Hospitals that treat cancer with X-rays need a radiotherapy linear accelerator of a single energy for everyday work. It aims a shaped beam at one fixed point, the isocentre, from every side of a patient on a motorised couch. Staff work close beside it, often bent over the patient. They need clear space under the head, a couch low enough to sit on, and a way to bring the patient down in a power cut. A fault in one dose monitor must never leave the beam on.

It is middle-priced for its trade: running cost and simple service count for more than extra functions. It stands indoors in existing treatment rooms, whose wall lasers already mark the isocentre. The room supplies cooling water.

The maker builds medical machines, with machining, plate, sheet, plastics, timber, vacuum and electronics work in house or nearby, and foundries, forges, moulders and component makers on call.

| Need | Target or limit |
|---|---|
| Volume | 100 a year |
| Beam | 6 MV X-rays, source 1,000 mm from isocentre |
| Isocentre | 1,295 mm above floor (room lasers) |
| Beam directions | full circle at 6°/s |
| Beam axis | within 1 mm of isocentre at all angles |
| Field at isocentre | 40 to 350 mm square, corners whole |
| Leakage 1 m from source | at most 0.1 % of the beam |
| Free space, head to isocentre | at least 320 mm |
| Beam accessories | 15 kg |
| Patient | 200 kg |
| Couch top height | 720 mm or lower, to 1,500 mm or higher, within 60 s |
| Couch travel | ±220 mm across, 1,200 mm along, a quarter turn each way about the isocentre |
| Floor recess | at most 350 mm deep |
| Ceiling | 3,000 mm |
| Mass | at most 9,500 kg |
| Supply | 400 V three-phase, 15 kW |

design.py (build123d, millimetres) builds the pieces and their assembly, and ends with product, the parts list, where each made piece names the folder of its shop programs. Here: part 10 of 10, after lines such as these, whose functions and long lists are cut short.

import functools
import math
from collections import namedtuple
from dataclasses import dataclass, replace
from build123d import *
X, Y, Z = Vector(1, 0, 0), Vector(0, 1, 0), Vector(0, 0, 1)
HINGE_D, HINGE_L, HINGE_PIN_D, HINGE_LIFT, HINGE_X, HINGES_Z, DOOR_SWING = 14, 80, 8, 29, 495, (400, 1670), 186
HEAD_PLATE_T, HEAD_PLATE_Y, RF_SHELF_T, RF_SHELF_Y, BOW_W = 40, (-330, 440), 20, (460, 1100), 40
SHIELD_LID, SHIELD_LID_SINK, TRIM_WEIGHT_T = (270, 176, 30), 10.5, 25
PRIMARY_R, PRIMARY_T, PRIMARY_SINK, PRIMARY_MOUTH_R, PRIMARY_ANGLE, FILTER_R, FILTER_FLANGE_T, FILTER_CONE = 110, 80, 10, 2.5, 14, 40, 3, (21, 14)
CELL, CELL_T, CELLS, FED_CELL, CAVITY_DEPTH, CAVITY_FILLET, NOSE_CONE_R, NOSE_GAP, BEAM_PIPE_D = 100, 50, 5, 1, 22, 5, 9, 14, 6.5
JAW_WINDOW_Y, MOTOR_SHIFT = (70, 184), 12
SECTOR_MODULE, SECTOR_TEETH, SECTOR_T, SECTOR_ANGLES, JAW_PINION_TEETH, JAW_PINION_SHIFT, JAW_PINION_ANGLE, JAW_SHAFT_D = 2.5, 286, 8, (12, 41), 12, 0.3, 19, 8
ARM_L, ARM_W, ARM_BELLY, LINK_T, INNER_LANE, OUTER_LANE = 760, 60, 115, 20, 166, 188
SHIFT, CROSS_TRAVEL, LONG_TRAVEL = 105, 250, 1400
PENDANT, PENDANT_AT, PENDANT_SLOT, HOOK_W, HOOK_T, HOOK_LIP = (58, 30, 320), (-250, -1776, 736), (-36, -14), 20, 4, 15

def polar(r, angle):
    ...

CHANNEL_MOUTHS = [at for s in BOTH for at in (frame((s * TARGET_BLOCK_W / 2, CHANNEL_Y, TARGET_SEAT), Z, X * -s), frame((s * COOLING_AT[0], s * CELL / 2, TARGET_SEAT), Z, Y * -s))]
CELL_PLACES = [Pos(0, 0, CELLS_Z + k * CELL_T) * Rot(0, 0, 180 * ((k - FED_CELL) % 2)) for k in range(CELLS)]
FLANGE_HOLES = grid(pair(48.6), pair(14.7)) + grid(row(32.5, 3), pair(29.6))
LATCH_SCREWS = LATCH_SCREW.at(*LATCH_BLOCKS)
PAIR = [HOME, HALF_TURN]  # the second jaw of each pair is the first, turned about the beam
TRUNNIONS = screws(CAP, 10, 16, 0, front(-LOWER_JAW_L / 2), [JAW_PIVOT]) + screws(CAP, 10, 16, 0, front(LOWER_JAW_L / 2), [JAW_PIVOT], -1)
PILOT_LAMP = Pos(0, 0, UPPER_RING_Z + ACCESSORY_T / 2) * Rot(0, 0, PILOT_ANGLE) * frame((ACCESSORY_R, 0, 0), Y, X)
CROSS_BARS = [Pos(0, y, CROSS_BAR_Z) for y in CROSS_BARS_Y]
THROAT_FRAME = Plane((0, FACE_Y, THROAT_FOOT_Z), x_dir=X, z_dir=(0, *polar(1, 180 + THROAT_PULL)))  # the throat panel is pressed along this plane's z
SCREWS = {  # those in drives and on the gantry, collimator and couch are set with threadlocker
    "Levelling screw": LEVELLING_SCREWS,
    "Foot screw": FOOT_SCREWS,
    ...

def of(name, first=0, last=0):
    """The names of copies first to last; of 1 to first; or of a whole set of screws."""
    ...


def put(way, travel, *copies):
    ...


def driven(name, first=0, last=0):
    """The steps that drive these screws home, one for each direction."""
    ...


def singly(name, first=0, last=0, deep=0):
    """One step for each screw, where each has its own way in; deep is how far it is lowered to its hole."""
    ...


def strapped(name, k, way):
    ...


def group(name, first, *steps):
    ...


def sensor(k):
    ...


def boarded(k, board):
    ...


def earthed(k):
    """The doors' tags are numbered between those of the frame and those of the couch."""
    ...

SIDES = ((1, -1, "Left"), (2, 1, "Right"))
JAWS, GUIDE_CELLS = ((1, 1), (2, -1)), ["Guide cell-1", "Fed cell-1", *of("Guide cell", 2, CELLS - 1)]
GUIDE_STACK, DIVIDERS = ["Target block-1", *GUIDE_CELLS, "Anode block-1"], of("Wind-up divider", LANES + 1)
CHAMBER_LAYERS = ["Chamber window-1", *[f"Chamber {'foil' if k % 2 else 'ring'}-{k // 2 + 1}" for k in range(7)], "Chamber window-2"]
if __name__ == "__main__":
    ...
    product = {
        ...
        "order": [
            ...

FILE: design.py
            put(-Y, 50, "Trim weight-1"), *driven("Trim weight screw"),
            put(-Y, 1000, "Scale axle-1"), *driven("Axle screw"), put(-Y, 350, "Encoder case-1", "Encoder hub-1"), *driven("Encoder screw"), *driven("Encoder set screw"), put(-Y, 50, "Gantry scale-1"), *driven("Scale screw"),
            put(-Y, 200, "Pulse transformer-1"), put(-Y, 100, "Modulator-1"), *driven("Pulse unit screw"), *boarded(2, "Dose board-1"), *boarded(3, "Driver board-1"), *boarded(4, "Driver board-2"), *boarded(6, "Dose board-2"),
            put(Z, 100, "Frequency control-1"), put(-X, 50, "Range projector-1"), *singly("Shelf unit screw"),
            # collimator: its bearing is screwed up from below before the jaws go in
            *[group(f"planetary drive {k}", [f"Planetary gearmotor-{k}", f"Planetary output-{k}"], put(way, 70, mount), *fixing, put(way, 40, f"Pinion-{k}"), *driven("Pinion set screw", k, k), *sensor(k + 2), *[*strapped("Clip", 5, -X), *earthed(9)] * (k == 3))
              for k, way, mount, fixing in ((1, -Z, "Motor mount-1", driven("Planetary screw", 1, 4)), (2, Y, "Motor mount-2", driven("Planetary screw", 5, 8)), (3, X, "Motor hanger-1", driven("Hanger motor screw")))],
            put(-Z, 50, "Loop wall-1"), *driven("Loop wall screw"),
            *[group(f"jaw lug {k}", f"Jaw lug-{k}", put(out, 30, f"Jaw bush-{k}")) for k, (_, out) in enumerate(TRUNNIONS.at(*PAIR).seats, 1)],
            *[group(f"lower jaw {k}", f"Jaw carrier-{k}", put(Z, 30, f"@jaw lug {2 * k - 1}"), put(Z, 30, f"@jaw lug {2 * k}"), *driven("Lower jaw screw", 4 * k - 3, 4 * k), put(Z, 80, f"Lower jaw-{k}"),
                    put(Y * -s, 60, f"Jaw trunnion-{2 * k - 1}"), put(Y * s, 60, f"Jaw trunnion-{2 * k}")) for k, s in JAWS],
            *[group(f"jaw drive {k}", [f"Jaw screw gearmotor-{k}", f"Jaw screw-{k}"], put(X * s, 200, f"Jaw drive angle-{k}"), *driven("Drive face screw", 2 * k - 1, 2 * k), put(X * s, 50, f"Jaw nut-{k}"), *sensor(k + 7)) for k, s in JAWS],
            group("jaw deck", "Jaw deck-1", put(Z, 30, *of("Jaw rail", 2)), *driven("Jaw rail screw"), put(X, 80, *of("Small block", 2)), put(-X, 80, *of("Small block", 3, 4)), *driven("Jaw stop"), put(Z, 50, "@lower jaw 1"), put(Z, 50, "@lower jaw 2"), *driven("Carrier screw"),
                  *[{"put": [f"Jaw cam-{k}"], "path": [[s * 30, 0, 0], [0, 0, 120]]} for k, s in JAWS], *driven("Jaw cam screw"), *[put(Y * -s, 60, f"Track roller-{8 + k}") for k, s in JAWS],
                  put(Z, 80, "@jaw drive 1"), put(Z, 80, "@jaw drive 2"), *driven("Drive angle screw"), *driven("Jaw nut screw")),
            group("lamp", "Lamp bracket-1", put(-X, 30, "Field lamp-1"), put(X, 60, *of("Lamp washer", 2)), *driven("Lamp screw", 2)),
            group("collimator", "Collimator top plate-1", put(-Z, 50, *of("Jaw cheek", 2), *of("Collimator pillar", 4)), *driven("Cheek screw"), *driven("Pillar screw"), put(Z, 50, "Field mirror-1"), *driven("Optics screw"),
                  put(Z, 100, "Ring gear-1"), *driven("Gear dowel"), put(Z, 80, "Head outer ring-1", "Head inner ring-1"), *driven("Gear screw"), *driven("Short gear screw"), *driven("Top plate screw"),
                  *singly("Loop standoff", deep=40), put(Z, 60, "Loop floor-1"), *singly("Loop floor screw", deep=25), put(Z, 40, "Loop clip-1"), *driven("Loop clip screw"),
                  put(X, 200, "@lamp"), put(-Z, 15, *of("Lamp washer", 3, 4)), *driven("Lamp screw", 3, 4)),
            put(-Z, 150, "@collimator"), *singly("Head ring screw", deep=60), put(-Z, 150, *of("Upper jaw", 2)), put(-Z, 150, *of("Jaw sector", 2)),
            put(X, 40, "Track roller-1", "Track roller-2", "Track roller-7", "Track roller-8"), put(-X, 40, *of("Track roller", 3, 6)),
            *[step for k, s in JAWS for step in (put((0, *polar(1, JAW_PINION_ANGLE - 90 if s > 0 else 270 - JAW_PINION_ANGLE)), 60, f"Jaw pinion-{k}"), put(X * s, 45, f"Jaw gearmotor-{k}", f"Jaw output-{k}"), *sensor(k + 5))],
            *driven("Jaw motor screw"), *driven("Jaw set screw"), put(-Z, 150, "@jaw deck"), *driven("Jaw deck screw"),
            # beam line and shield; the guide comes sealed and under vacuum
            put(Z, 300, "Shield base-1"), *driven("Primary dowel"), group("chamber", CHAMBER_LAYERS[0], *[put(-Z, 20, layer) for layer in CHAMBER_LAYERS[1:]]),
            group("primary", "Primary collimator-1", *driven("Guide dowel"), put(-Z, 30, "Flattening filter-1"), *driven("Filter screw"), *driven("Chamber standoff"), put(-Z, 30, "@chamber"), *driven("Chamber screw")),
            put(Z, 150, "@primary"), *singly("Primary screw", deep=PRIMARY_SINK), put(Z, 300, "Shield ring-1"), put(Z, 300, "Shield collar-1"),
            *[group(f"side cavity {k}", f"Side cavity-{k}", put(-Z, 24, f"Tuning post-{k}"), put(Z, 24, f"Tuning post-{k + CELLS}")) for k in range(1, CELLS + 1)],
            group("guide", "Target block-1", put(Z, 40, "Target-1"), *[put(-Plane(at).z_dir, 15, stopper) for at, stopper in zip(CHANNEL_MOUTHS, of("Channel plug", 4))], *[put(Z, 30, cell) for cell in GUIDE_STACK[1:]],
                  put(Z, 320, *of("Cooling tube", 2)), *[put(Plane(at).x_dir, 30, f"@side cavity {k}") for k, at in enumerate(CELL_PLACES, 1)], put(Z, 20, "Gun collar-1"),
                  put(Y, 30, "Feed guide-1"), put(Y, 30, "Window collar-1"), put(Z, 30, "Pump neck-1"), put(X, 30, "Pinch-off tube-1")),
            group("sealed guide", "@guide", put(Z, 40, "Electron gun-1"), put(Y, 30, "Microwave window-1"), put(Z, 30, "Ion pump-1"), put(Z, 40, "Gun boot-1")),
            put(Z, 400, "@sealed guide"), *singly("Guide screw", deep=45), put(Z, 400, "Shield cap-1"), put(Z, 400, "Shield crown-1"), *driven("Shield stud"), put(Z, 40, *of("Large washer", 5, 8)), put(Z, 40, *of("Large nut", 5, 8)),
            put(Z, 150, "Gun shield-1"), put(Z, 50, "Gun frame-1"), *driven("Hump standoff"), put(Z, 50, "Shield lid-1"), *singly("Shield lid screw", deep=SHIELD_LID_SINK), put(Z, 150, "Door switch-3"), *driven("Hood switch screw"),
            group("circulator", "Circulator-1", put(-Y, 30, "Flexible guide-1"), *[{"put": [copy], "path": [[0, -25, 0], [0, 0, math.copysign(80, z)]]} for copy, (_, z) in zip(of("Circulator screw"), FLANGE_HOLES)]),
            {"put": ["@circulator"], "path": [[0, 60, 0], [0, 0, 450]]},
            *[{"put": [copy], "path": [[0, 25, 0], [math.copysign(150, x), 0, 0], [0, 2 * BOW_W, 0], [0, 0, 400]]} for copy, (x, _) in zip(of("Window screw"), FLANGE_HOLES)],
            put(Z, 450, "Magnetron-1", "Magnetron magnet-1"), *singly("Magnetron screw"), *driven("Microwave screw"),
            # the collimator's drive goes in last, the way that it is changed
            {"put": ["@planetary drive 1"], "path": [[0, MOTOR_SHIFT, 0], [0, 0, -200], [0, 200, 0]]}, *singly("Mount screw", 1, 2, deep=80),
            # gantry covers
            *singly("Pan standoff"), *driven("Skirt standoff"), *driven("Bezel standoff"), *driven("Apron standoff"), *driven("Weight standoff"), put(-Y, 40, "Apron-1"),
            put(-Y, 15, *of("Cover washer", 13, 14)), *driven("Apron screw"),
            group("right shell", "Right side shell-1", put(-X, 100, "Column rib-1", "Arm rib-1")), put(X, 200, "@right shell"),
            group("left shell", "Left side shell-1", put(X, 100, "Column rib-2", "Arm rib-2")), put(-X, 200, "@left shell"), put(Z, 15, *of("Cover washer", 4)), put(-Y, 15, *of("Cover washer", 5, 8)), *driven("Rib screw"),
            put(X, 700, "Right rear tray-1", "Right rear hood-1"), put(-X, 700, "Left rear tray-1", "Left rear hood-1"), *driven("Back screw"),
            group("skirt", "Head skirt-1", put(Z, 50, "Belt strip-1"), put(-Z, 30, *of("Latch block", 2)), put(-Y, 30, "Nose plaque-1")), put(-Z, 500, "@skirt"), put(-Z, 15, *of("Cover washer", 9, 12)), *driven("Skirt screw"),
            put(Z, 450, "Head hood-1"), *driven("Hood screw"), *driven("Hump screw"),
            put(THROAT_FRAME.z_dir, 150, "Throat panel-1"),
            group("shroud", "Collimator shroud-1", put(-X, 30, "Scale index-1"), put(X, 30, "Scale index-2"), *driven("Index screw"), *[put(-out, 15, nut) for nut, (_, out) in zip(of("Index nut", 4), SCREWS["Index screw"].seats)]),
            group("pan", "Head pan-1", put(-Z, 30, "@shroud")), put(-Z, 300, "@pan"), *[put(-Z, 15, copy) for copy in of("Cover washer", 15, 20)],
            *singly("Pan screw"), *[put(out, 20, knob) for knob, (_, out) in zip(of("Latch knob", 2), LATCH_SCREWS.seats)],
            group("display", "Display bezel-1", put(Y, 20, *of("Display grille", 2)), put(Y, 20, "Dial mask-1"), put(Y, 20, "Dial-1"), put(Y, 20, *of("Readout", 4))), put(-Y, 50, "@display"), *driven("Bezel screw"), put(-Y, 20, "Face plaque-1"),
            put(-Y, 450, "Weight cover-1"), *driven("Weight cover screw"), put(-Y, 20, "Weight bead-1"), put(-Y, 20, "Weight inset-1"), put(-Y, 20, "Weight plaque-1"),
            group("drum", "Collimator drum-1", put(Z, 20, "Drum ledge-1"), put(Z, 20, "Collimator scale-1")), *driven("Accessory dowel"), put(-Z, 40, "Interface plate-1"),
            *[group(f"{name} slot", f"{name} accessory ring-1", put(X, 20, f"Tray rail-{k}"), put(-X, 20, f"Tray rail-{k + 1}"), *driven("Tray rail screw", 2 * k - 1, 2 * k + 2), put(-X, 40, f"Plunger body-{j}", f"Plunger pin-{j}"),
                    put(-Y, 40, f"Tray reader-{j}"), *driven("Reader screw", k, k + 1))
              for name, j, k in (("Upper", 1, 1), ("Lower", 2, 3))],
            put(-Z, 40, "@Upper slot"), *singly("Upper ring screw", deep=9), put(Plane(PILOT_LAMP).z_dir, 15, "Pilot lamp-1"), put(-Z, 40, *of("Accessory post", 2)), put(-Z, 40, "@Lower slot"), *singly("Post screw", deep=9),
            put(-Z, 160, "Crosshair-1"), *driven("Crosshair screw"), put(-Z, 400, "@drum"), *singly("Drum screw"),
            # stand covers
            put(-Y, 700, "Plinth-1"), *driven("Plinth screw"),
            group("right front", "Right front cover-1", put(Y, 50, *of("Cover lug", 3))), put(X, 700, "@right front"), group("left front", "Left front cover-1", put(Y, 50, *of("Cover lug", 4, 6))), put(-X, 700, "@left front"),
            *driven("Front cover screw"), put(Y, 30, "Stand rear panel-1"), *driven("Rear panel screw"),
            *[step for k, s, name in SIDES for step in (
                group(f"{name} door", f"{name} door-1", put(Y, 20, *of("Hinge socket", 2 * k - 1, 2 * k)), put(X * s, 60, f"Recess dish-{k}", f"Lock housing-{k}"), *driven("Recess screw", 4 * k - 3, 4 * k),
                      put(X * -s, 50, *of("Recess nut", 4 * k - 3, 4 * k), f"Lock ring-{k}"), put(X * s, 60, f"Stand stop button-{k}", f"Lock knob-{k}"), put(X * -s, 50, f"Stand stop contacts-{k}", f"Lock tongue-{k}"),
                      *driven("Door earth screw", k, k), put(-Y, 20, f"Earth tag-{k + 4}"), put(-Y, 20, f"Earth nut-{k}")),
                {"put": [f"@{name} door"], "path": [[0, 0, HINGE_LIFT + 2], [s * 250, 0, 0]]}, put(X * s, 200, f"Stand side panel-{3 - k}"))],
            *driven("Side panel screw"), put(Z, 30, "Stand lid-1"), *driven("Lid screw"),
            # couch base and lift
            group("couch base", "Couch floor-1", put(Z, 50, *of("Couch toe", 2)), put(X, 50, "Couch sill-1"), put(-X, 50, "Couch sill-2"), put(Z, 150, *of("Pivot lug", 2), *of("Lift stop", 2), "Lift bulkhead-1"), put(Z, 150, *of("Lift gusset", 2)),
                  *[{"put": [bush], "path": [[s * (LINK_T + 0.1), 0, 0], [0, 0, 100]]} for bush, s in zip(of("Flanged bush", 9, 12), (1, -1, -1, 1))]),
            put(Z, 100, "@couch base"), *driven("Riser screw"),
            put(Z, 150, *of("Lift rail", 2)), *driven("Lift rail screw"), put(-Y, 120, *of("Large block", 2)), *strapped("Clip", 3, Z), *earthed(6),
            {"put": ["Thrust block-1", "Thrust race-1"], "path": [[0, 40, 0], [0, 0, 150]]}, *driven("Thrust screw"),
            *[group(f"inner arms {k}", f"Arm tie-{k}", put(-X, 30, f"Inner arm-{2 * k - 1}"), put(X, 30, f"Inner arm-{2 * k}"), *[put(X * s, 30, *of("Flanged bush", 4 * k - 3, 4 * k)[j - 1 :: 2], f"Centre bush-{2 * k + j - 2}") for j, s, _ in SIDES]) for k in (1, 2)],
            group("crosshead", "Crosshead-1", put(Z, 100, "@inner arms 1"), put(-X, 60, "Stub pin-1"), put(X, 60, "Stub pin-2"), *driven("Crosshead set screw")),
            put(Z, 150, "@crosshead"), put(Z, 15, *of("Block washer", 8)), *driven("Crosshead screw"), put(-Y, 650, "Lift screw-1", "Ball nut-1"), *driven("Ball nut screw"), put(Y, 60, "Lock nut-1"),
            group("lift drive", ["Lift gearmotor-1", "Lift output-1"], *sensor(10)), {"put": ["@lift drive"], "path": [[0, 35, 0], [0, 0, 60], [0, 400, 0]]}, *driven("Lift motor screw"), *driven("Lift set screw"),
            put(Z, 300, "@inner arms 2"), *strapped("Clip", 8, X), *strapped("Clip", 9, X), put(Z, 600, *of("Outer arm", 2)), put(Z, 400, *of("Outer arm", 3, 4)), put(-X, 80, "Pivot pin-1"), put(X, 80, "Pivot pin-2"), put(X, 450, *of("Scissor shaft", 2), *of("Centre shaft", 2)),
            *[step for k, deep in enumerate((5, 300) * 2, 1) for step in singly("Arm set screw", k, k, deep)], *driven("Arm set screw", 6, 6), *driven("Arm set screw", 8, 8), *singly("Centre set screw", deep=10),
            put(Z, 650, "Couch base cover-1"), put(Z, 500, "Bellows-1"), *driven("Bellows foot screw"),
            group("platform", "Platform lip-1", put(Z, 80, *of("Platform side", 2)), put(Z, 80, *of("Platform end", 2), "Platform channel-1"), put(X, 30, "Flanged bush-13"), put(-X, 30, "Flanged bush-14"), *earthed(7)), put(Z, 100, "@platform"), *driven("Bellows top screw"),
            group("platform cover", "Platform cover-1", put(Z, 10, "Platform grommet-1"), put(Z, 20, *of("Loop guide", 2)), *driven("Loop guide screw"), *strapped("Clip", 7, Z), put(-Z, 15, *of("Recess nut", 9, 10))),
            put(Z, 80, *of("Pivot sleeve", 2)), put(X, 500, *of("Platform shaft", 2)), *driven("Platform set screw"), *driven("Arm set screw", 5, 5), *driven("Arm set screw", 7, 7), put(Z, 80, "@platform cover"), *driven("Platform cover screw"), put(Z, 30, "Cross rack-1"), *driven("Cross rack screw"),
            # couch slides and top
            put(-Y, 40, "Cross rail-1"), put(Y, 40, "Cross rail-2"), *driven("Cross rail screw"), put(X, 300, *of("Cross block", 2)), put(-X, 30, "Cross stop-1", "Cross stop-3"), put(X, 30, "Cross stop-2", "Cross stop-4"), *driven("Cross stop screw"),
            put(-Y, 40, "Carriage end-1"), put(Y, 40, "Carriage end-2"),
            put(-Y, 15, *of("Cross washer", 4)), put(Y, 15, *of("Cross washer", 5, 8)), *driven("Carriage end screw"), put(-Y, 12, "Cord gland-1"),
            group("carriage", "Carriage floor-1", put(Z, 80, "@planetary drive 2"), *driven("Mount screw", 3, 4), put(Z, 40, "Long rack-1"), *driven("Long rack screw"), *boarded(5, "Driver board-3"), *strapped("Clip", 4, Z), *strapped("Clip", 6, -Z), *earthed(8),
                  put(Z, 50, *of("Beam side", 2)), *driven("Beam screw"), put(Z, 120, *of("Beam end", 2)), *driven("Beam end screw"),
                  put(-X, 40, "Long rail-1", "Brake strip-2"), put(X, 40, "Long rail-2", "Brake strip-1"), *driven("Long rail screw"), *driven("Brake strip screw"), put(-Y, 500, "Large block-4", "Large block-6"), put(-Y, 120, "Large block-3", "Large block-5"),
                  put(-Y, 30, "Long stop-1", "Long stop-3"), put(Y, 30, "Long stop-2", "Long stop-4"), *driven("Long stop screw"), *driven("Cover standoff")),
            put(Z, 80, "@carriage"), *driven("Carriage screw"),
            *[step for k, s, name in SIDES for step in (
                group(f"{name} cover", f"{name} keypad-1", put(X * s, 30, *of("Key strip", 2 * k - 1, 2 * k), f"Thumbwheels-{k}", f"Couch stop button-{k}"), *driven("Keypad screw", 2 * k - 1, 2 * k),
                      put(X * -s, 30, f"Couch stop contacts-{k}", *of("Keypad nut", 2 * k - 1, 2 * k)), put(X * s, 80, f"{name} side cover-1")),
                put(X * s, 100, f"@{name} cover"))],
            *driven("Side cover screw"), *driven("Hook standoff"), put(-Y, 30, "Pendant hook-1"), *driven("Hook screw"), {"put": ["Pendant-1"], "path": [[0, 0, HOOK_LIP + 1], [0, -60, 0]]},
            *[group(f"top bar {k}", f"Top bar-{k}", put(X * -s, 30, f"Head bracket-{k}")) for k, s in ((1, 1), (2, -1))],
            group("top", "Saddle-1", put(X, 40, "@top bar 1"), put(-X, 40, "@top bar 2"),
                  *driven("Top bar screw"), *driven("Top bar dowel"), put(Z, 80, *of("Cross bar", len(CROSS_BARS))), *driven("Cross bar screw"),
                  put(X, 20, "Front side rail-1", "Rear side rail-1"), put(-X, 20, "Front side rail-2", "Rear side rail-2"), *driven("Side rail screw"),
                  put(-X, 20, "Rail stop-1"), put(X, 20, "Rail stop-2"), *driven("Rail stop screw"), put(Z, 100, "Head end-1"), *driven("Head end screw")),
            put(Z, 150, "@planetary drive 3"), put(Z, 50, "Left beam lid-1"), put(X, 50, "Right beam lid-1"), *driven("Beam lid screw"),
            put(X, 30, "Saddle cheek-1"), put(-X, 30, "Saddle cheek-2"), put(-X, 15, *of("Block washer", 9, 16)), put(X, 15, *of("Block washer", 17, 24)), *driven("Saddle cheek screw"),
            put(Z, 150, "@top"), *driven("Saddle screw"), *driven("Hanger screw"), put(Z, 30, "Treatment panel-1", "Foot panel-1"), *driven("Treatment panel screw"), *driven("Foot panel screw"), *driven("Strap screw"),
        ],
        "show": [
            {"move": {"lift": 92, "lateral": -SHIFT, "longitudinal": 900}, "seconds": 1.5},
            {"move": {"collimator": 45, "upper jaw 1": -8, "upper jaw 2": -8, "lower jaw 1": -60, "lower jaw 2": -60, "gantry": -100}, "seconds": 1.5},
            {"move": {"gantry": 100}, "seconds": 2.5, "steady": True},
            {"move": {"gantry": 0, "collimator": -45}, "seconds": 1},
            {"move": {"turntable": 40}, "seconds": 1},
        ],
        "tolerances": {  # these are screwed up and lined up first, then drilled and reamed for their dowels as one, and marked as a set
            "together": [["Saddle", "Top bar"], ["Jaw deck", "Interface plate"], ["Jaw deck", "Upper accessory ring"], ["Interface plate", "Upper accessory ring"]],
        },
        "carries": [{"on": ["Treatment panel-1", "Foot panel-1"], "newtons": 2000}],
        "spec": {"grams": 8300000, "volts": 400, "watts": 15000},
        "stands": False,
        "mounted": ["Base plate-1"],  # grouted into its pit
        "digs": ["Base plate-1"],
    }
